# Tethered inspection ROV with a manipulator arm

## Who needs it
- A rental firm that lends underwater vehicles to harbour, dam and fish-farm crews.
- Crews change weekly. Units get dropped, dragged over concrete and hauled in by the tether.
- 120 vehicles a year.

## What it must do
- Hold a 1.4 kg load 700 mm ahead of its own bow, and grip objects up to 100 mm across.
- Keep hold of the load if the power fails, and know the arm's position when it returns.
- Make 1 m/s ahead in still water, and climb or dive on the spot.
- Show the pilot, lit and in 1080p: the view ahead from straight down to straight up, the view all round, and the gripped object from two sides.

## Limits
- Stowed, without tether: 1,400 mm long, 600 mm wide, 750 mm high.
- At most 60 kg in air. Two people lift it; each lifting point bears 250 N.
- Neutral in fresh water, and level without power when the arm is stowed.

## Environment
- 100 m depth (10 bar, IP68), in fresh water or sea up to 30 °C.

## What it connects to
- The firm's surface supply: 300 V DC, 1,900 W, with data on the same pair.
- Its 7 mm tether with a four-pole plug. The vehicle may hang freely from the tether, with a pull of 785 N.

## Service
- A technician exchanges a propulsion unit or the electronics with hand tools, without cutting a cable.
- A leak in a propulsion unit or in the arm must not reach the electronics.

---

## Design decisions

**1. The loads that size it.** Depth gives 1 MPa from outside. The arm must also work on deck, so I take its weight in air. With the load 892 mm from the shoulder, and links estimated at 2.5 and 1.9 kg, the shoulder needs 9.81 × (1.4 × 0.89 + 1.9 × 0.68 + 2.5 × 0.33) = 33 N m. The tether pulls with 785 N. When the vehicle hangs freely, that pull runs about 12° above the hulls' line.

**2. Two thin hulls instead of one thick one.** One hull of equal length and volume would be about 233 mm across. It fits the width, but pushes the lift thrusters outboard or beyond its ends, where crews knock them. Two 165 mm hulls, 336 mm apart, leave a 171 mm gap for these. Their ducts rise 40 mm above the hulls, under wire guards.
- The skin is 1.2 mm stainless steel 316; the runners take the dragging. Its weight is no loss, since the vehicle needs ballast anyway.
- A bare 710 mm tube would buckle at 2.26/(710/165 − 0.04) = 0.5 MPa, which is too little. Ring frames every 128 mm raise that to 2.26/(128/165 − 0.04) = 3.1 MPa.

**3. Four thrusters from one kit.** Two push ahead and steer; two upright ones, 681 mm apart, lift and hold the pitch. All share barrel, shaft, seals and duct.
- The side motors give 250 W at 4,000 rpm, or 0.60 N m; the propeller takes 0.58. The lift motors give 0.74 N m against 0.73. These margins are thin, and the drag of the seals may use them up: measure it, and if it does, fit a finer propeller pitch or stronger motors.
- Thrust is estimated at 69 N and 87 N each.
- Two PTFE lip seals with oil between them run at π × 0.008 × 75 = 1.9 m/s, of the 2 m/s allowed.

**4. An arm that turns back over the hulls.** An arm folded ahead of the bow would make the vehicle more than 1,500 mm long. So a column at the bow carries a slewing root, and the arm stows aft. Links of 426 mm and, to the jaw tips, 500 mm put the gripped load 774 mm ahead of the bow.
- At 18° of heel the slew axis needs about 38 × sin 18° = 12 N m. Its drive is rated 9 and peaks at 15, so it turns a full load there only briefly.
- Without power the arm of a heeled vehicle would swing. So the slew motor has a brake that closes without power and holds 2 × 8 = 16 N m at the slew axis. It stands behind the motor, in a 30 mm well of the column's lid.
- A tolerance ring slips at 17 to 21 N m, so a knock turns the arm and spares the teeth.
- One double-row 25 mm bearing carries the root.

**5. Worm gears instead of brakes.** A planetary drive would need a sealed brake at each joint. A single-start worm with a lead angle of 4.8° locks itself.
- The shoulder gives 3.5 × 32 × 0.36 = 40 N m for the 33 needed; the elbow gives 1.5 × 32 × 0.36 = 17 N m for about 11.
- The worm's thrust, 40/0.024 = 1,700 N, goes into one of two angular-contact bearings, depending on its direction.
- The shoulder's gear case is stainless. The elbow's has the same shape in aluminium, to keep weight low.
- Absolute encoders keep the joint positions through a power cut.

**6. A screw inside the gripper's rod.** A 0.55 N m motor on an M6 screw at 25% gives about 860 N. Through a 20 mm lever and 164 mm jaws that is 860/2 × 20/164 = 52 N at each tip. The jaws open to about 127 mm at the tips, and about 110 mm where they are narrowest. The screw holds its grip without power.

**7. Four cameras.** One tilts through 220° at the bow, from 108° down to 112° up. It needs about 0.5 N m plus seal friction; its motor gives 2. One pans all round under a clear bell, on a 0.1 N m motor that moves only a small camera. One at the wrist watches the jaws, and one on the upper arm does so while the elbow is folded. Each arm camera has a lamp, and the bow camera has two; the one under the bell has none.

**8. A metal path for the converter's heat.** The 300 to 24 V converter loses about 120 W at full power. Hull air would have to carry that heat through two poor air films. Instead a cold plate and four 60 W heat pipes take it to a solid aluminium pole in the starboard stern dome. Tray, pipes and cap go together on the bench, so no thermal joint has to be made inside the hull.

**9. A tow point with ties.** The stern guard is a 16 mm tube with 3 mm walls, bent into a loop. The tether's cross pull is 785 × sin 28° = 369 N. From the barrel alone it would stress the legs to 369 × 210/2/341 = 114 MPa. Two stays shorten the lever to 155 mm, and the stress falls to 84 MPa, a factor of 2.4 below 316's yield of about 205. A 12 mm rod would reach 168 MPa, and its factor of 1.2 is too little above a crew. A solid 16 mm rod would put 0.3 kg more at the stern and spoil the trim. The snap hook is 8 mm thick and 17 mm wide inside.

**10. Dry leads and closed compartments.** Thruster leads run inside the welded posts and stays; the arm's loom runs through one column strut. Resin bulkheads close these ways. A slip ring carries the loom through the slew axis, and short outside loops cross the shoulder and elbow.

**11. Ballast low, buoyancy at the bow.** Steel bars in the flooding runners bring the weight down. The port bar is heavier, against the converter to starboard. A 130 mm cross tank carries the bow.

## Making 120 a year
- Hull and tank tubes: rolled from sheet and welded; domes spun; ribs laser-cut.
- Frame tubes: sawn, notched and TIG-welded in a jig.
- Barrels, column, housings and caps: turned. Seal seats near welds are cut after welding.
- Ducts: moulded ASA, with 0.6° of draft from a middle parting.
- Propellers: powder-printed PA12, which needs no tool for twisted blades in two hands.
- Worms and slew gears: case-hardened 16MnCr5, ground.
- Trim weights: investment-cast.
- Bought: motors, worm wheels, bearings, seals, slip ring, encoders, heat pipes, converter, camera and lamp modules, bell, connectors.

## Assembly and service
1. Weld barrels and column to their own tubes, and bore their seats while both ends are open.
2. Weld the frame, paint it, lay the leads and cast the bulkheads.
3. Bolt on the column's lid and fit the ballast. Screw in the thruster cartridges and plug their leads, then fit the tilting bow camera.
4. Build the root on the slew cap and bolt it to the column; then fit the arm link by link. Ream each yoke's dowel holes together.
5. Fit the panning camera and its bell; the arm's cameras come with their links.
6. Slide each electronics tray in on its stern cap. Vacuum-test, then trim in a tank.

For a thruster, take off any wire guard, the propeller, its drive pin and the duct, open the nose and unplug the lead; the tail then unscrews by its flats. The electronics are to come out with their cap, for which their leads still need slack.

## Check against the brief
- **Load at 700 mm ahead:** reach met, 774 mm. Holding level there takes an estimated 70 of the bow thruster's 87 N; to be tested.
- **Grip 100 mm:** met, about 110 mm at the narrowest place between the open jaws.
- **Hold and position without power:** grip, shoulder and elbow are held by screw and worms, and absolute encoders keep the place of the three arm axes; the jaws' opening isn't measured. Worms can creep under vibration: to be tested. The slew motor's brake closes without power and holds 16 N m at the slew axis, enough for the drive's peak of 15, for the heeled load's 12 and for the stowed arm while the vehicle hangs from its tether. As this axis then lies almost level, a stretched arm pulls on it with up to 38 × cos 12° = 37 N m, more than brake and tolerance ring hold, so the crew must stay out of its reach. This stays open: the axis needs a lock for that torque.
- **1 m/s:** estimated 1.2; to be tested.
- **Climb and dive on the spot:** met, by two upright thrusters with an estimated 87 N each, against the 13 N by which the trimmed vehicle floats at sea.
- **Views:** partly missed. The bow camera turns from straight down to straight up, but the arm's root stands over it when it looks up. The all-round view has no lamp, and the arm hides part of it. With the arm stretched out, only the wrist camera of the arm's two sees the load. To look up, the pilot must turn the raised, empty arm abeam. The panning camera needs a lamp: a place outside the bell, where it doesn't shine back into the lens, its lead and its trim have to be worked out. The upper arm's camera must move to the wrist, with shoulder torque, trim and the stowed arm's room above the stern thruster worked out anew. Will the buyer accept the part that the arm hides?
- **Stowed size:** met, about 1,272 × 524 × 650 of 1,400 × 600 × 750 mm, over the flanges and cable loops.
- **60 kg:** met on the specified 48 kg. Neutral trim at an estimated 52.9 litres asks for 52.9 kg; weigh the first unit.
- **Lifting points, 250 N:** met, 250 × 208/4/192 = 68 MPa in the handle, which yields at about 205. At 52.9 kg each would see 259 N, or 70 MPa.
- **Neutral and level:** not shown. The specified 48.2 kg would float 52.9 − 48.2 = 4.7 kg light; sum the masses anew and size the ballast to them, then test in the trim tank.
- **100 m, IP68:** the hull skin has a factor of about 2.9 by calculation, in its longest bay and without its openings; the whole vehicle is to be pressure-tested.
- **30 °C sea:** converter temperature to be tested.
- **Supply:** missed at full power, not shown with the thrusters capped. With everything at full power the vehicle would take 24 × 73 + 120 = 1,870 W, which leaves only 30 W for the loss in the tether. Cores of 1.5 mm² would lose 6.2² × 200 × 0.0175/1.5 = 90 W over 100 m, so the control board caps the thrusters' joint current at 58 of their 62 A: 24 × 69 + 120 + 90 = 1,866 W. A longer tether or thinner cores need a lower cap. The 34 W left rest on a guessed tether, so ask the buyer for its cores and length. Its four-pole plug has a socket; data share the pair by powerline modem, to be tested with four 1080p streams.
- **785 N tether pull:** to be tested. Hanging freely, the guard holds by calculation with a factor of 2.4; the 8 mm snap hook, the cable clamp and the welds of the stern thruster's stays on the 1.2 mm hull skin need a pull test. As its gate carries nothing, the hook's bends see, with 1.3 for their curvature, 1.3 × 785 × 12.5/50 + 785/50 = 271 MPa, so it must be of cold-drawn 316 with a yield of at least 570 MPa, for a factor of 2.1. A steep pull on a snagged vehicle stresses the guard to 785 × 155/2/341 = 178 MPa, a factor of only 1.15, so a harder one can bend it: the guard needs a stouter tube or longer stays, with the trim worked out anew. As the vehicle may hang above a crew, the pull test must reach twice the load.
- **Exchange without cutting:** met for a thruster. Not shown for the electronics: the leads lack the slack to draw a tray out before they are unplugged, and loops for it have to be worked out. Each stern cap has 30 bolts.
- **Leaks:** resin bulkheads close the ways from thrusters and arm into the hulls; their hold at 1 MPa is to be tested.
- **Drops and dragging:** not shown. The buyer must name a drop height to test, and the bow camera, which stands foremost, needs a guard.
- **120 a year:** not shown; the hours of welding, fitting and testing have to be worked out for 10 a month.

Trade-offs:
- No thruster acts in roll, so loads are handled within 15° of the bow, at up to about 18° of heel.
- The two hulls share one air space, and the bell opens into it. The bell stands 56 mm above the handle; if it breaks, both hulls flood. I don't accept that: the bell needs a guard, and its base a sealed floor.

The model below doesn't have the panning camera's lamp and the second wrist camera yet. I release it only once both are in and the open points above are settled.

design.py (build123d, millimetres) builds the pieces and their assembly, and ends with product, the parts list, where each made piece names the folder of its shop programs. Its other words: bodies: what moves as one, the first standing still; joins: how the copies of a body hold; joints: a tree, each at 0 in the pose drawn; after: joints that move first; stops: copies that meet at the end of a range; loops: pins that close a linkage; couples: gears, screws, belts and cables; cables: drawn only; order: each copy with the way it comes from, and how far; show: about six seconds of the product at work; along: threaded on before the wire is fixed; yearly: how many are made in a year; spec: the ratings, loads, sizes and flows of such a product; drives: what moves each axis; tools: tool points with their payload; balances: it walks, flies, swims or balances; tolerances: datums, sizes and fits that matter, by piece. Part 1 of 5:

FILE: design.py
"""Tethered twin-hull inspection ROV with a three-axis arm. The bow points to -x; port is -y."""
import math

from build123d import *


# ------------------------------------------------------------------ sizes
# Hulls
HULL_D, HULL_WALL, DOME_WALL = 165, 1.2, 1.5  # hulls and tank are rolled from sheet, so that their bores fit the ribs
RIB_XS, RIB_BORE, RIB_T, TANK_RIB_BORE = range(-298, 215, 128), 144, 2.5, 112  # with these ring frames hulls and tank buckle at 3 MPa; 100 m is 1 MPa
HULL_Y, HULL_Z, HULL_FORE, HULL_AFT = 168, 335, -366, 352
HULL_BORE = HULL_D - 2 * HULL_WALL
FLANGE_D, FLANGE_T, CAP_T, CAP_PILOT, CAP_BORE = 188, 6, 5, 6.5, 144
CAP_BOLTS, CAP_CIRCLE, TRAY_CIRCLE = 30, 177, 150
CAP_LAND, CAP_GROOVE = HULL_BORE - 0.3, (HULL_BORE - 3.9, -4.9, 3.3)  # pilot and O-ring groove
FLANGE_NECK, CAP_RELIEF, JACK_ANGLES, CAP_KEY_ANGLE, RIB_DRAIN = 8, 157, (6, 126, 246), 186, 6
COOLING_WALL, POLE_D, POLE_BOSS_D, POLE_FACE = 3, 90, 54, 36  # the starboard cap is of aluminium, and its thick pole passes the converter's heat to the sea
LUG_D, LUG_L, LUG_X = 8, 12, 318  # the earth lug in each hull
BRIDGE_D, BRIDGE_Z, BRIDGE_XS, BRIDGE_HOLE = 32, 305, (-120, 170), 24  # cable ways between the hulls
HANDLE_D, HANDLE_Z, HANDLE_TOP, HANDLE_FOOT, HANDLE_R = 16, 464, 57, 104, 40
DOME_X, DOME_BOSS_D, DOME_BORE, DOME_Z = -255, 71, 66, 432
ELBOW_X, ELBOW_D, ELBOW_WALL, ELBOW_R, CONNECTOR_Z, ELBOW_STAY_D, ELBOW_STAY_R = 181, 20, 2.5, 25, 461, 8, 28
PORT_X, BOW_GLAND_RISE = 326, 17
DEPTH_X = 20  # the depth sensor looks inboard amidships, where no thruster draws or blows
# Skid
TUBE_WALL = 1.2
RUNNER_D, RUNNER_FORE, RUNNER_AFT, RUNNER_ROLL, RUNNER_SCREW = 45, -338, 492, 20, 8
RUNNER_Z = RUNNER_D / 2
VENT_D, VENT_ANGLE, VENT_XS = 6, 100, (-285, 90, 455)
ANODE_L, ANODE_W, ANODE_T = 120, 20, 8
# The ballast makes it neutral in fresh water (52.9 litres) and 1.3 kg light at sea. With the arm stowed over the hulls it floats level without power, its weight 35 below its buoyancy.
# The controller raises the arm over the column before it passes abeam, where it then heels by less than 1 degree. The lift thrusters hold the pitch while the arm is out:
# stretched ahead with 1.4 kg, the bow one gives 70 of its 87 N. No thruster acts in roll, so a load is handled within 15 degrees of the bow, at 18 degrees of heel at most
BALLAST_DS, BALLAST_FROM, BALLAST_TO = {-1: 32, 1: 27}, -320, 400  # a bar in each runner; the port one is the heavier, against the converter to starboard
TRIM_HOLE, TRIM_XS = 20, range(256, 353, 24)  # the starboard bar is drilled out astern, against the converter's cooler
WEIGHT_L, WEIGHT_W, WEIGHT_T, WEIGHT_PITCH, WEIGHT_XS, WEIGHT_R, WEIGHT_END = 164, 28, 7, 15, (221, 386), 5, 11
RAIL_D, RAIL_Z, RAIL_FORE, RAIL_AFT, RAIL_R = 22, 107, -314, 362, 33
LEG_D, LEG_XS, POST_XS, BRACE_ANGLE = 16, (-251, 308), (-105, 30), 55
CROSS_D, CROSS_XS = 25, (-312, 362)
BOSS_END = CROSS_D / 2 - 0.6  # of the tapped bosses that are welded through the cross tubes
TANK_D, TANK_X, TANK_Z, TANK_HALF, HANGER_Y = 130, -437, 153, 135, 40
GUARD_D, GUARD_WALL, GUARD_HALF, GUARD_Z, GUARD_RISE, GUARD_L, RUNG_D, RUNG_AT = 16, 3, 27, 264, 40, 240, 10, 186
GUARD_STAY_AT = 85  # two stays carry the tether's 80 kg into the barrel, below its seal
# Thrusters
BARREL_D, BARREL_WAIST, BARREL_BORE, BARREL_L, BARREL_HOLE = 73, 72, 68, 203, 24
POD_X, POD_Z, LIFT_XS, LIFT_Z = -129, 190, (-323, 358), 142
STAY_D, STAY_SWEEP = 19, 40
NECK_D, NECK_L, DUCT_D, DUCT_FROM, DUCT_TO, DUCT_WALL = 26, 76, 96, 61, 113, 2.8
DUCT_PARTING, DRAFT, DUCT_TURN = 71.5, 0.6, 45
PROP_D, PROP_PITCH, PROP_AT, PROP_L, PROP_BLADES = 87, 55, 78, 20, 3  # at 4000 rpm it takes 0.58 N m and gives 69 N, at 4500 rpm 0.73 N m and 87 N
POD_BEARINGS, POD_SEALS, POD_PLATE_CIRCLE, POD_PILOT, DUCT_SCREW_Z = (30, 50), (57, 64.5), 58, 50, 71.5
NECK_FROM = 32
SPANNER_D, SPANNER_CIRCLE, SPANNER_FLOOR = 4, 52, 8  # the nose is screwed in with a pin spanner, by two milled pockets
NECK_FLATS, NECK_FLATS_L = 22, 10  # the tail is screwed in by two flats, which the duct's hub covers
GRILLE_R, GRILLE_WIRE, GRILLE_Z, GRILLE_PITCH, GRILLE_SCREW_Z = 50.75, 3, 116, 25, 103
# Column and slew drive
COLUMN_X, COLUMN_D, COLUMN_BORE, COLUMN_LOW, COLUMN_TOP = -521, 85, 81, 274, 422
RIM_D, RIM_T, RIM_BOLTS, RIM_CIRCLE, SLEW_CAP_T = 112, 5, 10, 100, 10
SLEW_BRAKE_L, WELL_D, WELL_BORE = 30, 77, 73  # the brake behind the slew motor stands in a well of the column's lid
STRUT_D, STRUT_ZS, STRUT_LS, STRUT_ANGLE = 20, (310, 395), (166, 196), 39
STRUT_OFFSET = 23  # no more, so that the finished column slides in between the struts from ahead
FOOT_Z, FOOT_D, FOOT_W, FOOT_SCREWS, FOOT_CIRCLE, BOW_STAY_D, BOW_STAY_WALL, BOW_STAY_R = 196, 50, 22, 6, 38, 19, 2, 24
SLEW_D, SLEW_BORE, SLEW_END_D, SLEW_NECK_Z, SLEW_NECK_D = 25, 14, 18, 442, 30
SLEW_CLIP_D, SLEW_LEAD_IN = 24, 15  # the circlip's land passes inside the O-rings, and a cone of this angle then opens them
SLEW_BEARING_Z, SLEW_BEARING_D, SLEW_BEARING_W, SLEW_SEALS = 414, 47, 16, (432, 436.5)  # one double-row 3005: 2.9 of each row's 5.4 kN at the shoulder's peak torque
SLEW_MODULE, SLEW_TEETH, PINION_TEETH, GEAR_W, PINION_W, SLEW_GEAR_Z, SLEW_MOTOR_ANGLE = 0.8, 36, 18, 12, 15.5, 386, 120  # case-hardened
SLEW_BACKLASH = 0.03  # off each wheel; the gear is gripped and the pinion bonded, so these 0.24 degrees are all the play outside the gearhead
# The gear sits on a tolerance ring that slips at 17 to 21 N m: a knock puts 11 of its momentary 12 N m on the gearhead, and 490 MPa on the teeth
CLUTCH_D, CLUTCH_W, CLUTCH_LIP, GEAR_L = 20, 10, 1.5, 15
MAGNET_D, MAGNET_W, READ_HEAD_D, READ_HEAD_HOLE, READ_HEAD_R, READ_HEAD_ANGLE = 36, 7, 14, 8, 26, 120  # the encoder reads the shaft itself, beyond the clutch and the teeth
SLEW_CENTRES = SLEW_MODULE * (SLEW_TEETH + PINION_TEETH) / 2
SLEW_PLATE_Z, SLEW_PLATE_T, HOUSING_D, HOUSING_BORE, HOUSING_FLOOR, HOUSING_PILOT, HOUSING_CIRCLE = 373.5, 9, 78, 62, 398.5, 2, 70
JOURNAL_D, BUSH_D, BUSH_L = 12, 14, 6  # the pinion runs in a bush at each end, so that its motor gives torque only
SLIP_RING_D, SLIP_RING_L, SLIP_ROTOR_L, LOOM_AT = 12.5, 39, 8, -2.5  # the slip ring stands in the slew shaft's bore
DRIVE_SLEEVE_BORE, DRIVE_SLEEVE_L, DRIVE_SLEEVE_SLIT = 7.55, 6, 4  # the root tube drains into the column through the slit
COMPASS_D, COMPASS_FROM, COMPASS_TO, COMPASS_BOSS = 28, (COLUMN_X, 0, 318), (-466, 122, 398), 15
# Worm gearbox of shoulder and elbow; u runs along the worm from the wheel's axis
MODULE, WHEEL_TEETH, WORM_PITCH_D, WHEEL_W, WORM_PLAY, WORM_WINDOW = 1.5, 32, 18, 15, 0.08, 42  # at 40 N m: 500 MPa on the flanks, 50 at the roots
WORM_LEAD, CENTRES = math.pi * MODULE, (MODULE * WHEEL_TEETH + WORM_PITCH_D) / 2  # the lead angle of 4.8 degrees locks itself
WHEEL_D = MODULE * (WHEEL_TEETH + 3)
CASE_D, CASE_BORE, CASE_HALF, COVER_T, COVER_SCREWS, COVER_CIRCLE, COVER_BOSS_D, COVER_BOSS = 84, 68, 21, 3, 6, 75, 62, 1
CASE_LAND, COVER_TOP = CASE_HALF - 3.9, CASE_HALF + COVER_T + COVER_BOSS
WORM_TUBE_D, WORM_TUBE_END, WORM_COLLAR, WORM_FACE, WORM_BEARING = 28, 42.5, -47, -54, 22
WORM_BORE, WORM_SHIM = 22.02, 0.5  # H7, in which the outer rings slide; the shim is picked to leave the bearings without play
WORM_SEAL = -30  # a lip seal behind the inner bearing keeps the grease from the motor
PIVOT_D, PIVOT_END_D, PIVOT_SQUARE, PIVOT_HEX, WHEEL_HUB, HUB_Z, HUB_T, HUB_D = 17, 16, 12, 19, 15.8, COVER_TOP + 0.5, 5, 50
HUB_SCREWS, HUB_CIRCLE, HUB_BOLT_CIRCLE, HUB_BOLT_ANGLE = 6, 42, 26, 60
WASHER_BORE, WASHER_D, WASHER_T = 5.5, 18, 2  # DIN 440 R for M5, on the ends of the pivots and of the drive trunnion
CHEEK_T, CHEEK_R, CHEEK_CRANK, CHEEK_HOLE, CHEEK_HOLE_D, CHEEK_SLOT = 3, 26, (60, 92), 76, 14, 12
BLOCK_W, BLOCK_FROM, BLOCK_TO, BLOCK_SCREWS = 26, 95, 145, (111, 137)
BLOCK_PINS, BLOCK_PIN_D, BLOCK_PIN_L = (101, 128), 5, 8  # two flush dowels in each cheek carry the moment: 1,000 N and 52 MPa each at 64 N m
# Arm
ROOT_D, ROOT_BORE, ROOT_Z, ROOT_L, ROOT_WALL, SHOULDER_X = 52, 47, 485, 145, 4, -438
ROOT_PLUGS, ROOT_GLANDS = ((-139, 0), (-147, 90)), ((-103, 90), (-103, 270))  # u, and angle from the top toward port
SHOULDER_ANGLE, FOREARM_ANGLE, UPPER_ARM = 63.5, -44.5, 426
LINK_D, STUB_WALL, STUB_TO, SLEEVE_D, SLEEVE_FROM, SLEEVE_TO, SLEEVE_SEAT = 25, 2, 196, 44, 159, 261, 202
SLEEVE_SCREWS, MOTOR_TUBE_D, MOTOR_TUBE_BORE, CLAMP_AT, CLAMP_W = (182, 251), 35, 31, 277, 26
STUB_ANGLES, SLEEVE_ANGLES = (70, 190, 310), (20, 140, 260)
TUBE_PLUG_AT, TUBE_PLUG_L, TUBE_GLAND_R, TUBE_GLAND_ANGLES = 236, 32, 7.5, (80, 200)
TUBE_POCKET_D, TUBE_POCKET = 25, 12  # room for the cores behind their plugs
TUBE_MOUTH, TUBE_STEP, TUBE_SEAT = 32.6, 255, 31.4  # the plug's O-ring passes the bolt holes in the wider mouth
TUBE_SEAM = 357
CLAMP_T, CLAMP_GAP, CLAMP_EAR, CLAMP_SCREW, CLAMP_SCREWS = 2, 4, 31, 26.5, (6.5, 19.5)
COLLAR_D, COLLAR_FROM, COLLAR_TO, COLLAR_BORE, FOREARM_SCREWS = 54, 211, 232, 40, (161, 177, 192, 202)
SPIGOT_FROM, COLLAR_FLOOR, COLLAR_FLAT, COLLAR_GLAND_AT = BLOCK_TO + 3, COLLAR_FROM + 4, 1.5, 216.5  # the wrist camera's gland seals on a flat to starboard
PLUG_ROOM_D, PLUG_ROOM_OFFSET, PLUG_ROOM_L = 13, 3, 52  # the wrist's two plugs lie in the collar's spigot, clear of its screws
NOSE_DS, NOSE_END, NOSE_BEAD, NOSE_BOSS, GRIP_MOUNT, GRIP_THRUST, NOSE_ANGLES = (42, 37), 311, 9, 323, 288, 304, (90, 210, 330)
JAW_W, JAW_Y, JAW_T, JAW_HUB, JAW_OPEN, FORK_T = 336, 20, 15, 28, 18, 3
JAW_FACE, JAW_BLADE, JAW_RIB, JAW_BEND, JAW_DOT = ((8, -2), (92, 6), (135, -17), (164, -19.9)), 3.5, 4, 60, (2.5, 0.2)
JAW_LEAF = ((16, JAW_T / 2), (95, 9.9), (165, 6))  # half the blade's width at its root, middle and tip
JAW_LUG, JAW_LUG_W, JAW_LUG_ANGLE = 19, 6, 122
JAW_TIP_R, JAW_TIP = 3, (161.2, 3.4)  # the rounded corners of the tip, and their centre
JAW_PIN, ROD_D, ROD_FROM, ROD_TIP, ROD_BLADE, ROD_THREAD, ROD_SEAL = 2.5, 8, 311.5, 11.5, 4, 6, 318
ROD_TAPPED, ROD_FLATS, SCREW_L, SCREW_SOCKET = 15, 8, 15.5, 7  # the screw runs inside the rod, which leaves the nose to the motor
GRIP_OPEN, STOP_D, STOP_L = 1.5, 6, 22  # the rod's tip meets a pin across the fork
JAW_PIN_HOLE = 3.98  # reamed under size, so that it grips the 4 mm pin, which also lies captive between the fork plates
# Cameras and lamps
CAN_D, CAN_L, SHORT_CAN_L, CUP_D, CUP_L, CUP_NECK, PAIR_PITCH, LINK_TUBE, LINK_WALL = 34, 78, 56, 35, 18, 20, 53, 10, 2
MODULE_D, MODULE_L, WINDOW_T = 27, 40, 4
TILT_X, TILT_Z, DRUM_D, DRUM_BORE, DRUM_HALF, TRUNNION_D, TILT_ANGLE = -622, 330, 48, 43, 49, PIVOT_D, 9
DRUM_ANGLES = (195, 270, 345)  # three screws key the motor's cap to the drum
EYE_D, EYE_L, LAMP_Y, LAMP_AT = 42, 92, 58, 45
EAR_Y, EAR_W, SADDLE_HALF, SADDLE_FRONT, SADDLE_SCREW, SADDLE_PITCH = 52.5, 40, 34, -47, -37, 24
# Snap hook of the tether
HOOK_L, HOOK_R, HOOK_WIRE, HOOK_GATE, HOOK_AT = 37, 12.5, 8, (7, 29), 203
# Gearmotors: diameter, length, pilot, screw circle
SMALL_MOTOR, LARGE_MOTOR, SLEW_MOTOR, GRIP_MOTOR, TILT_MOTOR = (28, 88, 12, 22), (36, 104, 20, 28), (36, 100, 20, 28), (28, 68, 12, 22), (37, 58, 12, 22)
POD_MOTOR, LIFT_MOTOR, PAN_MOTOR_L, MOTOR_SHAFT, MOTOR_END, MOUNT_T = (50, 96, 20, 32), (50, 116, 20, 32), 65, 15, 9, 6
COUPLING_D, COUPLING_L, COUPLING_FLOOR, COUPLING_SLOT, TONGUE_L = 16, 17.5, 11, 4.2, 6
HUB_AT = MOUNT_T + 0.5  # from a motor's face to the hub on its shaft
CROSS_PIN_D, CROSS_PIN_AT = 3, 4.5  # a coiled spring pin through hub and shaft, which stays in under reversing torque
# Plugs: length, width, and height above the socket
THRUSTER_PLUG, LOOM_PLUG, WRIST_PLUGS, SOCKET_DEPTH = (22, 8.5, 14), (28, 11, 25), {"Camera plug": (9.5, 4, 10), "Gripper plug": (4.5, 4, 10)}, 5
JUNCTION_T, JUNCTION_PLUG = 7, 3  # a junction block is plugged on the back of the shoulder's and the elbow's motor
ROOT_SOCKETS, ROOT_SOCKET_R, ELBOW_WAYS = {180: 20, 90: 12, 270: 6}, 10.5, (12, 10)  # angle: ways, in two rows of 2 mm pitch
DOWEL_D, DOWEL_R, SPACER_D, SPACER_WALL, END_PLAY = 2.5, 12.5, 30, 0.8, 0.3  # each arm motor is held by two dowels and a spacer, so no screw passes a sealed wall
GROMMETS = {10: 5, 12: 16, 14: 5, 16: 20, 24: 16}  # hole: length
POTTING_L = 22  # a bulkhead of resin round the leads, between the hulls and each thruster and the column
# Electronics trays
TRAY_FORE, TRAY_W, TRAY_T, TRAY_DROP, TRAY_LIP, TRAY_TAB, RING_T = -190, 106, 1.5, 47, 12, (70, 24), 5
GUIDE_D, GUIDE_ANGLE, GUIDE_R, GUIDE_RAMP = 4, 25, 12, (290, 328, 340)  # two rails across the ribs carry the tray's foot
TRAY_AFT, TAB_SCREWS = HULL_AFT + FLANGE_T - CAP_PILOT - RING_T, ((-22, 16), (22, 16))
BOARD_L, BOARD_W, BOARD_T, BOARD_X, BOARD_INSET, STANDOFF = 170, 98, 1.6, -5, 5, 10
BOARD_PLUGS = {"supply": (-66, 42), "arm": (-54, -37), "slew": (-16, -37), "head": (18, -37), "dome": (42, -37), "thrusters": (-18, 41), "video": (50, 41),
               "attitude": (-78, 14), "compass": (-68, 14), "depth": (78, 24), "port leak": (78, 6), "starboard leak": (78, -8)}
# Bought units on the trays: size, screw pitches, and (hull, x, y) of each
UNITS = {"Power converter": ((200, 92, 45), (180, 76), [(1, 175, 0)]),
         "Thruster controller": ((60, 32, 14), (48, 0), [(1, x, y) for x in (-152, -52) for y in (-24, 24)]),
         "Fuse block": ((26, 70, 20), (0, 56), [(1, 28, 0)]),
         "Video encoder": ((90, 80, 24), (76, 60), [(-1, 140, 0)]),
         "Tether modem": ((70, 60, 22), (56, 0), [(-1, 238, 0)]),
         "Attitude sensor": ((36, 30, 12), (24, 0), [(-1, -158, 0)]),
         "Leak probe": ((14, 30, 30), (0, 18), [(-1, 298, 0), (1, 298, 0)])}  # hangs under the tray, down to the bilge
# The converter's cooler
CONVERTER, COLD_PLATE_T = "Power converter", 10
PIPE_D, PIPE_L, PIPE_R, PIPE_YS, PIPE_CRANK, PIPE_ANGLE = 8, 350, 24, range(-18, 19, 12), 290, 45
PIPE_SEAT, PIPE_SINK, PIPE_DEPTH, PIPE_ROOM = 8.2, 10, 38, 2  # grooves and bores are 0.2 over the pipe, for epoxy and paste; its tip stays off the bore's end
PITCH = {2: 0.4, 3: 0.5, 4: 0.7, 5: 0.8, 6: 1, 8: 1.25}
SEAT = 0.005  # k5: by which a shaft is over the size of its ball bearing
WORM_JOURNAL = 8.009  # m5, in a 708 bearing
PLUG_L = 13  # every screwed plug: relief, fine thread, O-ring
RAW = 0.4  # by which a raw bore is under the seal's seat that is cut in it; where a weld lies near, the seat is cut after welding
X, Y, Z = Vector(1, 0, 0), Vector(0, 1, 0), Vector(0, 0, 1)
UP, DOWN = (Align.CENTER, Align.CENTER, Align.MIN), (Align.CENTER, Align.CENTER, Align.MAX)


# ------------------------------------------------------------------ places
def sin(a):
    return math.sin(math.radians(a))


def cos(a):
    return math.cos(math.radians(a))


def tan(a):
    return math.tan(math.radians(a))


def at(origin, z=Z, x=None):
    """A place by its origin, its z axis and, roughly, its x axis."""
    z = Vector(z).normalized()
    x = Vector(x) if x is not None else X if abs(z.X) < 0.9 else Z
    return Location(Plane(Vector(origin), x_dir=x - z * x.dot(z), z_dir=z))


def spot(place, x=0, y=0, z=0):
    return (place * Pos(x, y, z)).position


def way(place, x=0, y=0, z=1):
    return spot(place, x, y, z) - place.position


def up(z):
    return Pos(0, 0, z)


def down(z):
    return at((0, 0, z), -Z)


def radial(angle, d, z):
    """On the outside of a round of diameter d, looking outward."""
    return at((d / 2 * cos(angle), d / 2 * sin(angle), z), (cos(angle), sin(angle), 0), Z)


def circle(count, d, z, start=0, look=Z):
    return [at((d / 2 * cos(a), d / 2 * sin(a), z), look, (cos(a), sin(a), 0)) for a in (start + 360 * k / count for k in range(count))]


def grid(a, b):
    return [Pos(x, y) for x in sorted({-a / 2, a / 2}) for y in sorted({-b / 2, b / 2})]


def along(link, u):
    """On a link's centre line, z along the link, x to its upper side and y to port."""
    return link * at((u, 0, 0), X, Y)


def mirrored(point, side):
    """A port-side point on either side: -1 is port, 1 starboard."""
    return Vector(point[0], -side * point[1], point[2])


SIDES = (-1, 1)
HULL = {s: at((0, s * HULL_Y, HULL_Z), X, Z) for s in SIDES}
DEPTH_PORT = HULL[-1] * radial(270, HULL_BORE, DEPTH_X)
BOW_CENTRE = (HULL_FORE, -HULL_Y, HULL_Z)
PODS = [at((POD_X, s * HULL_Y, POD_Z), X, Z) for s in SIDES] + [at((x, 0, LIFT_Z), Z, X) for x in LIFT_XS]
COLUMN = Pos(COLUMN_X, 0, 0)
SLEW_DRIVE = COLUMN * Rot(0, 0, SLEW_MOTOR_ANGLE)
SHOULDER_CASE = at((SHOULDER_X, 0, ROOT_Z + CENTRES), -Y, X)
ARM = SHOULDER_CASE * Rot(0, 0, SHOULDER_ANGLE)
ELBOW_CASE = at(spot(ARM, UPPER_ARM, -CENTRES), Y, way(ARM, 1, 0, 0))
FOREARM = at(ELBOW_CASE.position, -Y, (cos(FOREARM_ANGLE), 0, sin(FOREARM_ANGLE)))
ROOT = along(SHOULDER_CASE * Pos(0, -CENTRES), 0)
TRUNNIONS = at((TILT_X, 0, TILT_Z), Y, -X)
TILT = TRUNNIONS * Rot(0, 0, TILT_ANGLE)
EYE = at(TILT.position, way(TILT, 1, 0, 0), Y)
DOME = Pos(DOME_X, -HULL_Y, DOME_Z)
GUARD = at((LIFT_XS[1], 0, GUARD_Z), (-sin(GUARD_RISE), 0, cos(GUARD_RISE)), (cos(GUARD_RISE), 0, sin(GUARD_RISE)))
BOW_GLAND = at(BOW_CENTRE, (-cos(BOW_GLAND_RISE), 0, sin(BOW_GLAND_RISE))) * up(HULL_D / 2 - 4)
GUARD_STAY_Z = GUARD_Z + GUARD_STAY_AT * sin(GUARD_RISE)
COMPASS = at(COMPASS_TO, Vector(COMPASS_TO) - Vector(COMPASS_FROM))
# Each arm camera: z is its line of sight, x points to its lamp
ARM_CAMERA = at((-296, 44, 790), (cos(52), 0, -sin(52)), (sin(52), 0, cos(52)))
WRIST_CAMERA = FOREARM * Pos(241, 49) * Rot(0, 0, -11) * at((0, 28, -21), X, (0, -28, 45))
WORM_RATIO = {"shoulder": -WHEEL_TEETH, "elbow": WHEEL_TEETH}
WORM_TURN = {"shoulder": WORM_RATIO["shoulder"] * SHOULDER_ANGLE % 360, "elbow": WORM_RATIO["elbow"] * (FOREARM_ANGLE - SHOULDER_ANGLE) % 360}


def lamp_of(camera):
    return camera * Pos(PAIR_PITCH, 0, 0) * Rot(0, 0, 180)


def strut_line(side, level):
    """Start of a column strut, its z toward the bow dome."""
    return at(mirrored((COLUMN_X - STRUT_OFFSET * sin(STRUT_ANGLE), -STRUT_OFFSET * cos(STRUT_ANGLE), STRUT_ZS[level]), side), (cos(STRUT_ANGLE), side * sin(STRUT_ANGLE), 0), Z * -side)


def stay_line(end, side):
    """Start of a stay from the fore (0) or aft (1) upright thruster to a hull."""
    return at((LIFT_XS[end], 0, LIFT_Z + BARREL_L - BARREL_HOLE), ((1 - 2 * end) * sin(STAY_SWEEP), side * cos(STAY_SWEEP), 0), Z)


def hanger_line(side):
    start = mirrored((TANK_X, -HANGER_Y, TANK_Z), side)
    return at(start, mirrored(BOW_CENTRE, side) - start, Y * side)


def bow_stay_corners(side):
    return [mirrored(p, side) for p in ((COLUMN_X, -FOOT_W / 2 - 3, FOOT_Z), (COLUMN_X, -42, FOOT_Z), (-510, -105, 184), (-418, -150, 298))]


HANDLE_CORNERS = [(-HANDLE_FOOT, 0, 68), (-HANDLE_TOP, 0, HANDLE_Z - HULL_Z), (HANDLE_TOP, 0, HANDLE_Z - HULL_Z), (HANDLE_FOOT, 0, 68)]
RAIL_CORNERS = [(RAIL_FORE, 0, RUNNER_Z + 15), (RAIL_FORE, 0, RAIL_Z), (RAIL_AFT, 0, RAIL_Z), (RAIL_AFT, 0, RUNNER_Z + 15)]
GUARD_CORNERS = [(5, -GUARD_HALF, 0), (GUARD_L, -GUARD_HALF, 0), (GUARD_L, GUARD_HALF, 0), (5, GUARD_HALF, 0)]
ELBOW_CORNERS = [(0, 0, 78), (0, 0, CONNECTOR_Z - HULL_Z), (ELBOW_R + 2, 0, CONNECTOR_Z - HULL_Z)]
ELBOW_STAY_END = Vector(ELBOW_R - (ELBOW_R + ELBOW_D / 2) * cos(25), 0, CONNECTOR_Z - HULL_Z - ELBOW_R + (ELBOW_R + ELBOW_D / 2) * sin(25))
ELBOW_STAY_CORNERS = [(-60, 0, 78), tuple(ELBOW_STAY_END + Vector(-cos(25), 0, sin(25)) * 34), tuple(ELBOW_STAY_END)]


# ------------------------------------------------------------------ sketches and features
def outline(points, plane=Plane.XY):
    """A face through (a, b) corners. A third value chamfers the corner, or rounds it if negative; a lone number makes the next side an arc, anticlockwise if positive."""
    corners = [p for p in points if isinstance(p, tuple)]
    bows = {sum(isinstance(q, tuple) for q in points[:k]) - 1: p for k, p in enumerate(points) if not isinstance(p, tuple)}
    flat, ends, edges = [Vector(p[0], p[1]) for p in corners], [], []
    for k, (p, corner) in enumerate(zip(flat, corners)):
        size = corner[2] if len(corner) > 2 else 0
        back, on = (flat[k - 1] - p).normalized(), (flat[(k + 1) % len(flat)] - p).normalized()
        half = back.get_angle(on) / 2
        cut = size if size >= 0 else -size / tan(half)
        ends.append((p + back * cut, p + on * cut))
        if size:
            edges.append(Edge.make_line(*ends[-1]) if size > 0 else Edge.make_three_point_arc(ends[-1][0], p - (back + on).normalized() * size * (1 / sin(half) - 1), ends[-1][1]))
    for k in range(len(flat)):
        a, b, r = ends[k][1], ends[(k + 1) % len(flat)][0], bows.get(k)
        if r:
            rise = math.copysign(abs(r) - math.sqrt(max(r * r - (b - a).length ** 2 / 4, 0)), r)
            edges.append(Edge.make_three_point_arc(a, (a + b) / 2 + (b - a).normalized().cross(Z) * rise, b))
        elif (b - a).length > 1e-6:
            edges.append(Edge.make_line(a, b))
    return plane * Face(Wire(edges))


def half_section(*points):
    """The section of a turned piece, from (diameter, z) corners."""
    return outline([(p[0] / 2, *p[1:]) if isinstance(p, tuple) else p for p in points], Plane.XZ)


def annulus(d, bore, z=0):
    return Plane.XY.offset(z) * Face(Wire.make_circle(d / 2), [Wire.make_circle(bore / 2)] if bore else [])


def groove(d, floor, start, width):
    return [(d, start), (floor, start), (floor, start + width), (d, start + width)]


def plug(bore, z, step):
    """Corners of a screwed plug from its shoulder at z, running the way of step: relief, thread of pitch 1, groove for a 2 mm O-ring."""
    land = bore - 0.2
    return [(d, z + step * s, *c) for d, s, *c in [(bore + 0.5, 0), (bore + 0.5, 1.5), (bore + 2, 1.5), (bore + 2, 6, 0.5), (land, 6), *groove(land, bore - 3.1, 9, 2.6), (land, PLUG_L, 0.5)]]


def mouth(bore, z, step):
    """Corners of the seat of such a plug, from the end face at z inward."""
    return [(d, z + step * s) for d, s in [(bore + 2, 0), (bore + 2, 6), (bore + 2.3, 6), (bore + 2.3, 7.5), (bore + 0.9, 7.5), (bore, 8.2)]]


def tube_mouth(bore, z, step):
    """The same in a tube, whose bore stays raw beyond the seal."""
    return mouth(bore, z, step) + [(bore, z + step * (PLUG_L + 1)), (bore - RAW, z + step * (PLUG_L + 1.2))]


def keyed_plug(bore, z, step):
    """A plug that is pushed in and held by cross screws: a plain pilot stands in place of the thread."""
    return [(bore + 1.95, z), (bore + 1.95, z + 6 * step, 0.5), *plug(bore, z, step)[4:]]


def keyed_mouth(bore, z, step):
    """Its seat; the O-ring passes the screws' holes untouched, and a cone leads it in."""
    return [(bore + 2, z, 0.3), (bore + 2, z + 6 * step), (bore, z + 8.7 * step)]


def thread(d, pitch, start, end, male=False):
    return {"male": male, "d": d, "pitch": pitch, "from": [0, 0, start], "to": [0, 0, end]}


def plug_thread(bore, z, step):
    return thread(bore + 2, 1, z + 6 * step, z + 1.5 * step, True)


def mouth_thread(bore, z, step):
    return thread(bore + 2, 1, z, z + 6 * step)


def drilled(places, d, depth):
    with Locations(*places):
        Cylinder(d / 2, depth, align=DOWN, mode=Mode.SUBTRACT)


def blind(places, d, depth):
    cutter = Solid.revolve(half_section((0, 0), (d, 0), (d, -depth), (0, -depth - 0.3 * d)), 360, Axis.Z)
    with Locations(*places):
        add(cutter, mode=Mode.SUBTRACT)


def cone_seats(places, d):
    """Countersunk holes through a thin wall, for the points of ISO 4027 screws."""
    cutter = Solid.revolve(half_section((0, 0), (d, 0), (d / 2, -d / 4), (d / 2, -3), (0, -3)), 360, Axis.Z)
    with Locations(*places):
        add(cutter, mode=Mode.SUBTRACT)


def tapped(places, d, depth):
    """Blind threads, each over its tap drill's hole."""
    core, bottom = d - PITCH[d], -depth - 2 * PITCH[d]
    cutter = Solid.revolve(half_section((0, 0), (d, 0), (d, -depth), (core, -depth), (core, bottom), (0, bottom - 0.3 * core)), 360, Axis.Z)
    with Locations(*places):
        add(cutter, mode=Mode.SUBTRACT)


def countersunk(places, d, depth):
    """Clearance holes for ISO 10642 screws."""
    hole, head = CLEARANCE[d], COUNTERSINK[d]
    cutter = Solid.revolve(half_section((0, 0), (head, 0), (hole, (hole - head) / 2), (hole, -depth), (0, -depth)), 360, Axis.Z)
    with Locations(*places):
        add(cutter, mode=Mode.SUBTRACT)


CLEARANCE, COUNTERSINK = {2: 2.4, 3: 3.4, 4: 4.5, 5: 5.5}, {3: 6.72, 4: 8.96}


def notches(line, hosts):
    """Cuts a tube that lies on line to fit the rounds that it is welded to: (point, direction, diameter) each."""
    for point, direction, d in hosts:
        with Locations(line.inverse() * at(point, direction, way(line))):
            Cylinder(d / 2, 3000, rotation=(0, 0, 180 if (Vector(point) - line.position).length < d else 0), mode=Mode.SUBTRACT)


def tube(d, start, end, wall=TUBE_WALL, line=Location(), hosts=(), holes=()):
    """A straight tube, notched for its hosts; holes: (places, diameter, depth)."""
    with BuildPart() as piece:
        extrude(annulus(d, d - 2 * wall, start), end - start)
        notches(line, hosts)
        for hole in holes:
            drilled(*hole)
    return piece.part


def bent(d, wall, corners, radius, line=Location(), hosts=(), hairpin=False):
    with BuildPart() as piece:
        with BuildLine() as path:
            if hairpin:
                a, b, c, e = (Vector(p) for p in corners)
                back = (a - b).normalized() * radius
                Line(a, b + back)
                ThreePointArc(b + back, (b + c) / 2, c + back)
                Line(c + back, e)
            else:
                FilletPolyline(*corners, radius=radius)
        sweep(at(corners[0], Vector(corners[1]) - Vector(corners[0])) * annulus(d, d - 2 * wall if wall else 0), path.wire())
        notches(line, hosts)
    return piece.part


def turned(*points):
    with BuildPart() as piece:
        revolve(half_section(*points), Axis.Z)
    return piece.part


def half_ball(d, wall, holes=()):
    with BuildPart() as piece:
        revolve(half_section((d, 0), d / 2, (0, d / 2), (0, d / 2 - wall), wall - d / 2, (d - 2 * wall, 0)), Axis.Z)
        for hole in holes:
            drilled(*hole)
    return piece.part


def teeth(module, count, backlash):
    """An involute wheel of 20 degrees with a tooth on +x."""
    pitch = module * count / 2
    involute = lambda r: (lambda a: math.tan(a) - a)(math.acos(min(pitch * cos(20) / r, 1)))
    half = lambda r: math.degrees((math.pi * module / 2 - backlash) / (2 * pitch) + involute(pitch) - involute(r))
    point = lambda r, a: Vector(r * cos(a), r * sin(a))
    radii, edges = [pitch + module * (0.45 * k - 1.25) for k in range(6)], []
    for middle in (360 * k / count for k in range(count)):
        rise, fall = [point(r, middle - half(r)) for r in radii], [point(r, middle + half(r)) for r in radii[::-1]]
        edges += [Edge.make_spline(rise), Edge.make_line(rise[-1], fall[0]), Edge.make_spline(fall), Edge.make_line(fall[-1], point(radii[0], middle + 360 / count - half(radii[0])))]
    return Face(Wire(edges))


def crank(start, first, second, end, high, low, t):
    """The side view of a strip with two opposite bends of inner radius t: high and low are its underside, first and second its mid-line's corners."""
    shift = t / 2 * tan(math.degrees(math.atan2(high - low, second - first)) / 2)
    return outline([(start, high), (first - shift, high, -t), (second - shift, low, -2 * t), (end, low), (end, low + t), (second + shift, low + t, -t), (first + shift, high + t, -2 * t), (start, high + t)], Plane.XZ)


def channel(width, height, t, plane):
    a = width / 2
    return outline([(-a, height), (-a, 0, -2 * t), (a, 0, -2 * t), (a, height), (a - t, height), (a - t, t, -t), (t - a, t, -t), (t - a, height)], plane)


def flats(places, across):
    """Mills the end of a shaft flat: each place looks out of a flat, at the foot of it."""
    with Locations(*places):
        Box(40, 40, across, align=(Align.MIN, Align.CENTER, Align.MIN), mode=Mode.SUBTRACT)


def d_bore(d, flat):
    """The section of a hole for a shaft with one flat on +x."""
    half = math.sqrt((d / 2) ** 2 - flat ** 2)
    return outline([(flat, half), d / 2, (-d / 2, 0), d / 2, (flat, -half)])


def tongue(z):
    """Two flats from z downward that leave the blade for a coupling's slot."""
    flats([at((0, s * 2, z), Y * s, -Z) for s in SIDES], 5)


def cross_pin_hole(z):
    drilled([radial(0, COUPLING_D + 2, z)], CROSS_PIN_D, COUPLING_D + 2)


def dowel_holes(z):
    """The two holes that a motor's mount finds, looking down from z, each with a lead-in."""
    d = DOWEL_D + 0.1
    cutter = Solid.revolve(half_section((0, 0), (d + 1.2, 0), (d, -0.6), (d, -5), (0, -5 - 0.3 * d)), 360, Axis.Z)
    with Locations(*(p * down(z) for p in DOWELS)):
        add(cutter, mode=Mode.SUBTRACT)


# ------------------------------------------------------------------ hulls
def hull_host(side):
    return HULL[side].position, X, HULL_D


def hull_tube(side):
    inside = HULL[side].inverse()
    holes = [([inside * at((x, side * (HULL_Y - 50), BRIDGE_Z), Y * side) for x in BRIDGE_XS], BRIDGE_HOLE, 45),
             ([radial(180, HULL_D, POST_XS[0])], 10, 10), ([radial(180, HULL_D, PORT_X)], 16, 10)]
    if side < 0:
        holes += [([radial(0, HULL_D, DOME_X)], DOME_BORE, 20), ([radial(0, HULL_D, ELBOW_X)], 14, 10), ([inside * DEPTH_PORT * up(5)], 16, 10)]
    else:
        holes += [([inside * stay_line(end, 1) * up(140) for end in (0, 1)], 12, 50)]
    return tube(HULL_D, HULL_FORE, HULL_AFT - FLANGE_NECK, HULL_WALL, holes=holes)


def make_port_hull():
    return hull_tube(-1)


def make_starboard_hull():
    return hull_tube(1)


def bow_dome(side):
    """With sockets for the two column struts and the bow stay."""
    inside, stay = (HULL[side] * down(HULL_FORE)).inverse(), bow_stay_corners(side)
    holes = [([inside * strut_line(side, level) * up(STRUT_LS[level]) for level in (0, 1)], STRUT_D + 0.2, 60), ([inside * at(stay[-1], stay[-1] - stay[-2])], BOW_STAY_D + 0.2, 40)]
    return half_ball(HULL_D, DOME_WALL, holes + [([inside * BOW_GLAND * up(10)], 18.1, 20)] * (side < 0))


def make_port_bow_dome():
    return bow_dome(-1)


def make_starboard_bow_dome():
    return bow_dome(1)


def make_stern_dome():
    return half_ball(HULL_D, TUBE_WALL)


def make_starboard_stern_dome():
    return half_ball(HULL_D, COOLING_WALL, [([up(HULL_D / 2)], POLE_D + 0.2, HULL_D / 2)])


def make_dome_pole():
    """Welded into the starboard stern dome and dressed flush. The heat pipes end in its boss, whose bores lie level."""
    rim, back = (math.sqrt(r ** 2 - (POLE_D / 2) ** 2) for r in (HULL_D / 2, HULL_D / 2 - COOLING_WALL))
    bore = Solid.revolve(half_section((0, 0), (PIPE_SINK, 0), (PIPE_SEAT, (PIPE_SEAT - PIPE_SINK) / 2), (PIPE_SEAT, -PIPE_DEPTH), (0, -PIPE_DEPTH - 0.3 * PIPE_SEAT)), 360, Axis.Z)
    with BuildPart() as piece:
        revolve(half_section((0, POLE_FACE), (POLE_BOSS_D, POLE_FACE, 0.5), (POLE_BOSS_D, back, -3), (POLE_D, back), (POLE_D, rim), HULL_D / 2, (0, HULL_D / 2)), Axis.Z)
        with Locations(*(Pos(0, y) * down(POLE_FACE) for y in PIPE_YS)):
            add(bore, mode=Mode.SUBTRACT)
    return piece.part


def make_hull_rib():
    """Notched at the bottom, so that bilge water reaches the leak probe."""
    with BuildPart() as piece:
        extrude(annulus(HULL_BORE - 0.2, RIB_BORE), RIB_T)
        drilled([Pos(-HULL_BORE / 2, 0, RIB_T)], RIB_DRAIN, RIB_T)
    return piece.part


CAP_KEY = circle(1, CAP_CIRCLE, 0, CAP_KEY_ANGLE)[0]  # one dowel lets the cap and its tray go on one way only


def make_hull_flange():
    """Its neck keeps the weld away from the O-ring's seat."""
    with BuildPart() as piece:
        revolve(half_section((HULL_BORE, -FLANGE_NECK), (HULL_D, -FLANGE_NECK), (HULL_D, 0), (FLANGE_D, 0, 0.5), (FLANGE_D, FLANGE_T, 0.5), (HULL_BORE, FLANGE_T, 0.8)), Axis.Z)
        drilled(circle(CAP_BOLTS, CAP_CIRCLE, FLANGE_T), 4.5, FLANGE_T)
        drilled([CAP_KEY * up(FLANGE_T)], DOWEL_D, FLANGE_T)
    return piece.part


EARTH_SCREW, EARTH_LUG = at((TRAY_CIRCLE / 2, 0, -CAP_PILOT), -Z, X), Pos((HULL_BORE - LUG_D) / 2, 0, LUG_X)


def make_earth_lug():
    with BuildPart() as piece:
        revolve(half_section((0, -LUG_L), (LUG_D, -LUG_L, 0.3), (LUG_D, 0, 0.3), (0, 0)), Axis.Z)
        tapped([up(0)], 3, 7)
    return piece.part


def make_cap_flange():
    with BuildPart() as piece:
        revolve(half_section((CAP_BORE, -CAP_PILOT), (CAP_LAND, -CAP_PILOT, 0.5), *groove(CAP_LAND, *CAP_GROOVE), (CAP_LAND, 0), (FLANGE_D, 0, 0.5), (FLANGE_D, CAP_T, 0.5),
                             (CAP_RELIEF, CAP_T), (CAP_RELIEF, 0.5), (CAP_BORE, 0.5)), Axis.Z)
        drilled(circle(CAP_BOLTS, CAP_CIRCLE, CAP_T), 4.5, CAP_T)
        drilled([circle(1, CAP_CIRCLE, CAP_T, a)[0] for a in JACK_ANGLES], 4, CAP_T)  # tapped: three of its own screws jack the cap off
        drilled([CAP_KEY * up(CAP_T)], DOWEL_D + 0.3, CAP_T)
        drilled([*circle(4, TRAY_CIRCLE, -CAP_PILOT, 45, -Z), EARTH_SCREW], 3, CAP_PILOT + 1)
    return piece.part


def make_starboard_cap_flange():
    """The same flange in aluminium."""
    return make_cap_flange()


def make_handle():
    return bent(HANDLE_D, TUBE_WALL, HANDLE_CORNERS, HANDLE_R, hosts=[((0, 0, 0), X, HULL_D)])


def make_hull_bridge():
    return tube(BRIDGE_D, -HULL_Y, HULL_Y, line=at((0, 0, BRIDGE_Z), Y), hosts=[hull_host(s) for s in SIDES])


def make_dome_boss():
    with BuildPart() as piece:
        revolve(half_section((DOME_BORE, -24), (DOME_BOSS_D, -24), (DOME_BOSS_D, 0, 0.3), *mouth(DOME_BORE, 0, -1)), Axis.Z)
        notches(DOME, [hull_host(-1)])
    return piece.part


def make_tether_elbow():
    return bent(ELBOW_D, ELBOW_WALL, ELBOW_CORNERS, ELBOW_R, hosts=[((0, 0, 0), X, HULL_D)])


def make_elbow_stay():
    return bent(ELBOW_STAY_D, 0, ELBOW_STAY_CORNERS, ELBOW_STAY_R, hosts=[((0, 0, 0), X, HULL_D)])


def make_connector_boss():
    return turned((14, 0), (29, 0, 2), (29, 7, 0.5), (14, 7))


def make_gland_boss():
    return turned((12, 0), (18, 0, 0.4), (18, 10, 0.4), (12, 10))


def make_plug_boss():
    return turned((8, 0), (13, 0, 0.4), (13, 9, 0.4), (8, 9))


def make_port_boss():
    return turned((10, 0), (15.9, 0, 0.4), (15.9, 18, 0.4), (10, 18))


# ------------------------------------------------------------------ skid
def runner_host(side):
    return (0, side * HULL_Y, RUNNER_Z), X, RUNNER_D


RAIL_HOST = ((0, -HULL_Y, RAIL_Z), X, RAIL_D)
POD_HOST = (PODS[0].position, X, BARREL_WAIST)
POST_LINE = at((0, -HULL_Y, 0))
BRACE_LINE = at((LEG_XS[0] - 4, -HULL_Y, RAIL_Z), (-cos(BRACE_ANGLE), 0, sin(BRACE_ANGLE)))
WEIGHT_SCREWS = (-WEIGHT_PITCH / 2, WEIGHT_PITCH / 2)
BALLAST_SCREWS = [x + s for x in WEIGHT_XS for s in WEIGHT_SCREWS]


def make_runner():
    """It floods and drains through holes above and below."""
    ends = [radial(0, RUNNER_D, z) for z in (RUNNER_FORE + RUNNER_SCREW, RUNNER_AFT - RUNNER_SCREW)]
    vents = [radial(s * VENT_ANGLE, RUNNER_D, z) for s in SIDES for z in VENT_XS]
    return tube(RUNNER_D, RUNNER_FORE, RUNNER_AFT, holes=[(ends, 4.5, RUNNER_D), ([radial(0, RUNNER_D, z) for z in BALLAST_SCREWS], 4.5, 5), (vents, VENT_D, 5)])


def ballast_bar(side):
    with BuildPart() as piece:
        extrude(annulus(BALLAST_DS[side], 0, BALLAST_FROM), BALLAST_TO - BALLAST_FROM)
        tapped([radial(0, BALLAST_DS[side], z) for z in BALLAST_SCREWS], 4, 9)
        if side > 0:
            drilled([radial(0, BALLAST_DS[side], z) for z in TRIM_XS], TRIM_HOLE, BALLAST_DS[side])
    return piece.part


def make_heavy_ballast_bar():
    return ballast_bar(-1)


def make_ballast_bar():
    return ballast_bar(1)


def make_weight_boss():
    end = BOSS_END
    return turned((0, -end), (8, -end, 0.3), (8, end, 0.3), (4, end), (4, end - 10), (3.3, end - 10), (3.3, end - 12), (0, end - 13))

def make_runner_cap():
    spigot = RUNNER_D - 2 * TUBE_WALL - 0.2
    with BuildPart() as piece:
        revolve(half_section((30, -15), (spigot, -15, 1), (spigot, 0), (RUNNER_D, 0), (RUNNER_D, 1), RUNNER_D / 2, (0, 1 + RUNNER_D / 2), (0, 8), (30, 8)), Axis.Z)
        drilled([radial(0, RUNNER_D, -RUNNER_SCREW)], 4, RUNNER_D)
    return piece.part


def make_trim_weight(holes=True):
    """Its hollow back lies on z = 0."""
    with BuildPart() as piece:
        with BuildSketch(Plane.XY.offset(-4)):
            RectangleRounded(WEIGHT_L, WEIGHT_W, WEIGHT_END)
        extrude(amount=WEIGHT_T + 4)
        fillet(piece.edges().group_by(Axis.Z)[-1], WEIGHT_R)
        notches(Location(), [((0, 0, -RUNNER_D / 2), X, RUNNER_D)])
        if holes:
            countersunk([Pos(x, 0, WEIGHT_T) for x in WEIGHT_SCREWS], 4, 12)
    return piece.part


def cross_tube(angle):
    """With holes for two bosses that look this way."""
    return tube(CROSS_D, -HULL_Y, HULL_Y, line=at((0, 0, RUNNER_Z), Y, X), hosts=[runner_host(s) for s in SIDES], holes=[([radial(angle, CROSS_D, z) for z in WEIGHT_SCREWS], 8.1, CROSS_D)])


def make_bow_cross_tube():
    return cross_tube(180 + RUNNER_ROLL)


def make_stern_cross_tube():
    return cross_tube(RUNNER_ROLL)


def make_side_rail():
    return bent(RAIL_D, TUBE_WALL, RAIL_CORNERS, RAIL_R, POST_LINE, [runner_host(-1)])


def make_rail_post():
    return tube(RAIL_D, RUNNER_Z, RAIL_Z - 4, line=POST_LINE, hosts=[runner_host(-1), RAIL_HOST])


def make_leg():
    return tube(LEG_D, RAIL_Z, HULL_Z, line=POST_LINE, hosts=[RAIL_HOST, hull_host(-1)])


def make_bow_brace():
    return tube(LEG_D, 0, 220, line=BRACE_LINE, hosts=[RAIL_HOST, hull_host(-1), ((LEG_XS[0], -HULL_Y, 0), Z, LEG_D + 0.4)])


def make_lower_pod_post():
    return tube(LEG_D, RAIL_Z, POD_Z, line=POST_LINE, hosts=[RAIL_HOST, POD_HOST])


def make_upper_pod_post():
    return tube(LEG_D, POD_Z, HULL_Z, line=POST_LINE, hosts=[POD_HOST, hull_host(-1)])


def pod_stay(side):
    return tube(STAY_D, 0, 160, line=stay_line(0, side), hosts=[(PODS[2].position, Z, BARREL_WAIST), hull_host(side)])


def make_left_pod_stay():
    return pod_stay(-1)


def make_right_pod_stay():
    return pod_stay(1)


def make_tank_tube():
    return tube(TANK_D, -TANK_HALF, TANK_HALF)


def make_tank_rib():
    return make_ring(TANK_RIB_BORE, TANK_D - 2 * TUBE_WALL - 0.2, RIB_T)


def make_tank_dome():
    return half_ball(TANK_D, TUBE_WALL)


def make_tank_hanger():
    line = hanger_line(-1)
    reach = (Vector(BOW_CENTRE) - line.position).length - math.sqrt((HULL_D / 2) ** 2 - (LEG_D / 2 - TUBE_WALL) ** 2)
    return tube(LEG_D, 0, reach, line=line, hosts=[((TANK_X, 0, TANK_Z), Y, TANK_D)])


def make_stern_guard():
    return bent(GUARD_D, GUARD_WALL, GUARD_CORNERS, GUARD_HALF, GUARD, [(PODS[3].position, Z, BARREL_WAIST)], hairpin=True)


def guard_stay_line(side):
    return at((LIFT_XS[1], side * GUARD_HALF, GUARD_STAY_Z), X, Z)


def guard_stay(side):
    leg = spot(GUARD, GUARD_STAY_AT, side * GUARD_HALF)
    return tube(RUNG_D, 0, leg.X - LIFT_XS[1], line=guard_stay_line(side), hosts=[(PODS[3].position, Z, BARREL_WAIST), (leg, way(GUARD, 1, 0, 0), GUARD_D)])


def make_port_guard_stay():
    return guard_stay(-1)


def make_starboard_guard_stay():
    return guard_stay(1)


def make_guard_rung():
    return tube(RUNG_D, -GUARD_HALF, GUARD_HALF, hosts=[((0, 0, s * GUARD_HALF), X, GUARD_D) for s in SIDES])


# ------------------------------------------------------------------ thrusters; z runs from the barrel toward the propeller
def make_thruster_barrel():
    rims = [(BARREL_D, 0, 0.3), (BARREL_D, 5), (BARREL_WAIST, 7), (BARREL_WAIST, BARREL_L - 7), (BARREL_D, BARREL_L - 5), (BARREL_D, BARREL_L, 0.3)]
    with BuildPart() as piece:
        revolve(half_section(*rims, *tube_mouth(BARREL_BORE, BARREL_L, -1), *tube_mouth(BARREL_BORE, 0, 1)[::-1]), Axis.Z)
        drilled([radial(0, BARREL_D, BARREL_HOLE)], 10, 8)
    return piece.part


def make_thruster_nose():
    with BuildPart() as piece:
        revolve(half_section((0, 30), -4, (5, 29), -110, (BARREL_D, 4), (BARREL_D, 0), *plug(BARREL_BORE, 0, -1), (60, -PLUG_L, 0.5), (60, 4), (0, 4)), Axis.Z)
        drilled(circle(2, SPANNER_CIRCLE, 30), SPANNER_D, 30 - SPANNER_FLOOR)
    return piece.part


def make_thruster_tail():
    seats = [(POD_PILOT, -PLUG_L, 0.5), (POD_PILOT, 0), (20, 0), (20, 12), (12, 12), (12, POD_BEARINGS[0]), (16, POD_BEARINGS[0]), *groove(16, 16.8, POD_BEARINGS[1] + 5, 1.1), (16, NECK_L, 0.5)]
    with BuildPart() as piece:
        revolve(half_section((NECK_D, NECK_L, 0.5), (NECK_D, NECK_FROM), (NECK_D + 2, NECK_FROM), 60, (BARREL_D, 4), (BARREL_D, 0), *plug(BARREL_BORE, 0, -1), *seats), Axis.Z)
        tapped(circle(4, POD_PLATE_CIRCLE, -PLUG_L, 45, -Z), 3, 7)
        drilled([radial(0, NECK_D, DUCT_SCREW_Z)], 3, NECK_D)
        flats([at((0, s * NECK_FLATS / 2, NECK_L - NECK_FLATS_L), Y * s, Z) for s in SIDES], 5)
    return piece.part


DOWELS = [Pos(0, s * DOWEL_R) for s in SIDES]


def motor_mount(d, motor, screws=(), dowels=False, bore=None, notches=()):
    """The disc that a motor is screwed to, the motor's face on z = 0."""
    recess = motor[2] + 0.05
    back = [(bore, MOUNT_T), (bore, 2.3), (recess, 2.3)] if bore else [(recess, MOUNT_T)]
    with BuildPart() as piece:
        revolve(half_section((recess, 0, 0.3), (d, 0, 0.5), (d, MOUNT_T, 0.5), *back), Axis.Z)
        countersunk(circle(4, motor[3], MOUNT_T, 45), 3, MOUNT_T)
        if screws:
            tapped([radial(a, d, MOUNT_T / 2) for a in screws], 3, 5)
        if dowels:
            drilled([p * up(MOUNT_T) for p in DOWELS], DOWEL_D, MOUNT_T)
        if notches:
            drilled([circle(1, d + 12, MOUNT_T, a)[0] for a in notches], 20, MOUNT_T)
    return piece.part


def make_thruster_mount():
    """Its pilot centres the motor in the tail."""
    d, pilot, recess = BARREL_BORE - 2, POD_PILOT - 0.04, POD_MOTOR[2] + 0.05
    with BuildPart() as piece:
        revolve(half_section((recess, 0, 0.3), (d, 0, 0.3), (d, MOUNT_T, 0.5), (pilot, MOUNT_T), (pilot, MOUNT_T + 2.5, 0.5), (44, MOUNT_T + 2.5), (44, MOUNT_T), (recess, MOUNT_T)), Axis.Z)
        countersunk([*circle(4, POD_MOTOR[3], MOUNT_T, 45), *circle(4, POD_PLATE_CIRCLE, 0, 45, -Z)], 3, MOUNT_T)
    return piece.part


def make_seal_spacer():
    length = POD_SEALS[1] - POD_SEALS[0] - 5  # between the two seals, in a room that is filled with oil
    return turned((13.5, 0), (15.9, 0), (15.9, length, 0.2), (13.5, length))


def make_coupling():
    """Pinned on a motor's shaft."""
    flank = [(COUPLING_SLOT / 2, COUPLING_FLOOR), (COUPLING_SLOT / 2, COUPLING_L - 1), (COUPLING_SLOT / 2 + 2, COUPLING_L + 1)]
    with BuildPart() as piece:
        revolve(half_section((8, 0, 0.3), (COUPLING_D, 0, 0.5), (COUPLING_D, COUPLING_L, 0.5), (0, COUPLING_L), (0, 9), (8, 9)), Axis.Z)
        extrude(outline([*((-y, z) for y, z in flank[::-1]), *flank], Plane.YZ), COUPLING_D, both=True, mode=Mode.SUBTRACT)
        cross_pin_hole(CROSS_PIN_AT)
    return piece.part


POD_FACE = -PLUG_L - MOUNT_T
POD_TONGUE = POD_FACE + HUB_AT + COUPLING_L


def make_propeller_shaft():
    """Ground and hard-chromed where the seals run."""
    first, second, seat = POD_BEARINGS[0] + 5, POD_BEARINGS[1], PROP_AT + PROP_L - 1
    with BuildPart() as piece:
        revolve(half_section((0, POD_TONGUE - TONGUE_L), (8 + SEAT, POD_TONGUE - TONGUE_L, 0.4), (8 + SEAT, first), (10.5, first), (10.5, second), (8 + SEAT, second), (8 + SEAT, seat - 2, 0.4),
                             (4.6, seat - 2), (4.6, seat), (6, seat), (6, seat + 11, 0.6), (0, seat + 11)), Axis.Z)
        tongue(POD_TONGUE)
        drilled([radial(0, 9, PROP_AT + 1.5)], 3, 9)
    return piece.part


def drafted(d, z, side=1):
    """A corner of the duct's outside (side 1) or inside (-1), whose diameter at the parting is d."""
    return d - 2 * side * abs(z - DUCT_PARTING) * tan(DRAFT), z


def make_duct(holes=True):
    bore, socket, lip = DUCT_D - 2 * DUCT_WALL, NECK_D + 0.2, NECK_L + 1.5
    ring = [(*drafted(bore, DUCT_FROM, -1), -0.8), (*drafted(DUCT_D, DUCT_FROM), -0.8), (DUCT_D, DUCT_PARTING), (*drafted(DUCT_D, DUCT_TO), -0.8), (*drafted(bore, DUCT_TO, -1), -0.8), (bore, DUCT_PARTING)]
    with BuildPart() as piece:
        revolve(half_section(*ring), Axis.Z)
        revolve(half_section((socket + 0.25, 65, 0.5), (*drafted(33, 65), 1), (33, DUCT_PARTING), drafted(33, lip), (14, lip), (14.1, NECK_L), (socket, NECK_L)), Axis.Z)
        for angle in range(45, 360, 90):
            extrude(outline([(-1, 67), (1, 67), (1.4, DUCT_PARTING), (1, NECK_L), (-1, NECK_L), (-1.4, DUCT_PARTING)], Plane.YZ.offset(15)).rotate(Axis.Z, angle), 31.5, dir=(cos(angle), sin(angle), 0))
        if not holes:
            return piece.part
        drilled([radial(0, 34, DUCT_SCREW_Z)], 3.4, 34)
        drilled([radial(0, DUCT_D, DUCT_SCREW_Z)], 6.5, 5)  # for the driver
        drilled([radial(180, DUCT_D, DUCT_SCREW_Z)], 6.5, 5)
        drilled([radial(90, DUCT_D, GRILLE_SCREW_Z)], 3.4, DUCT_D)
    return piece.part
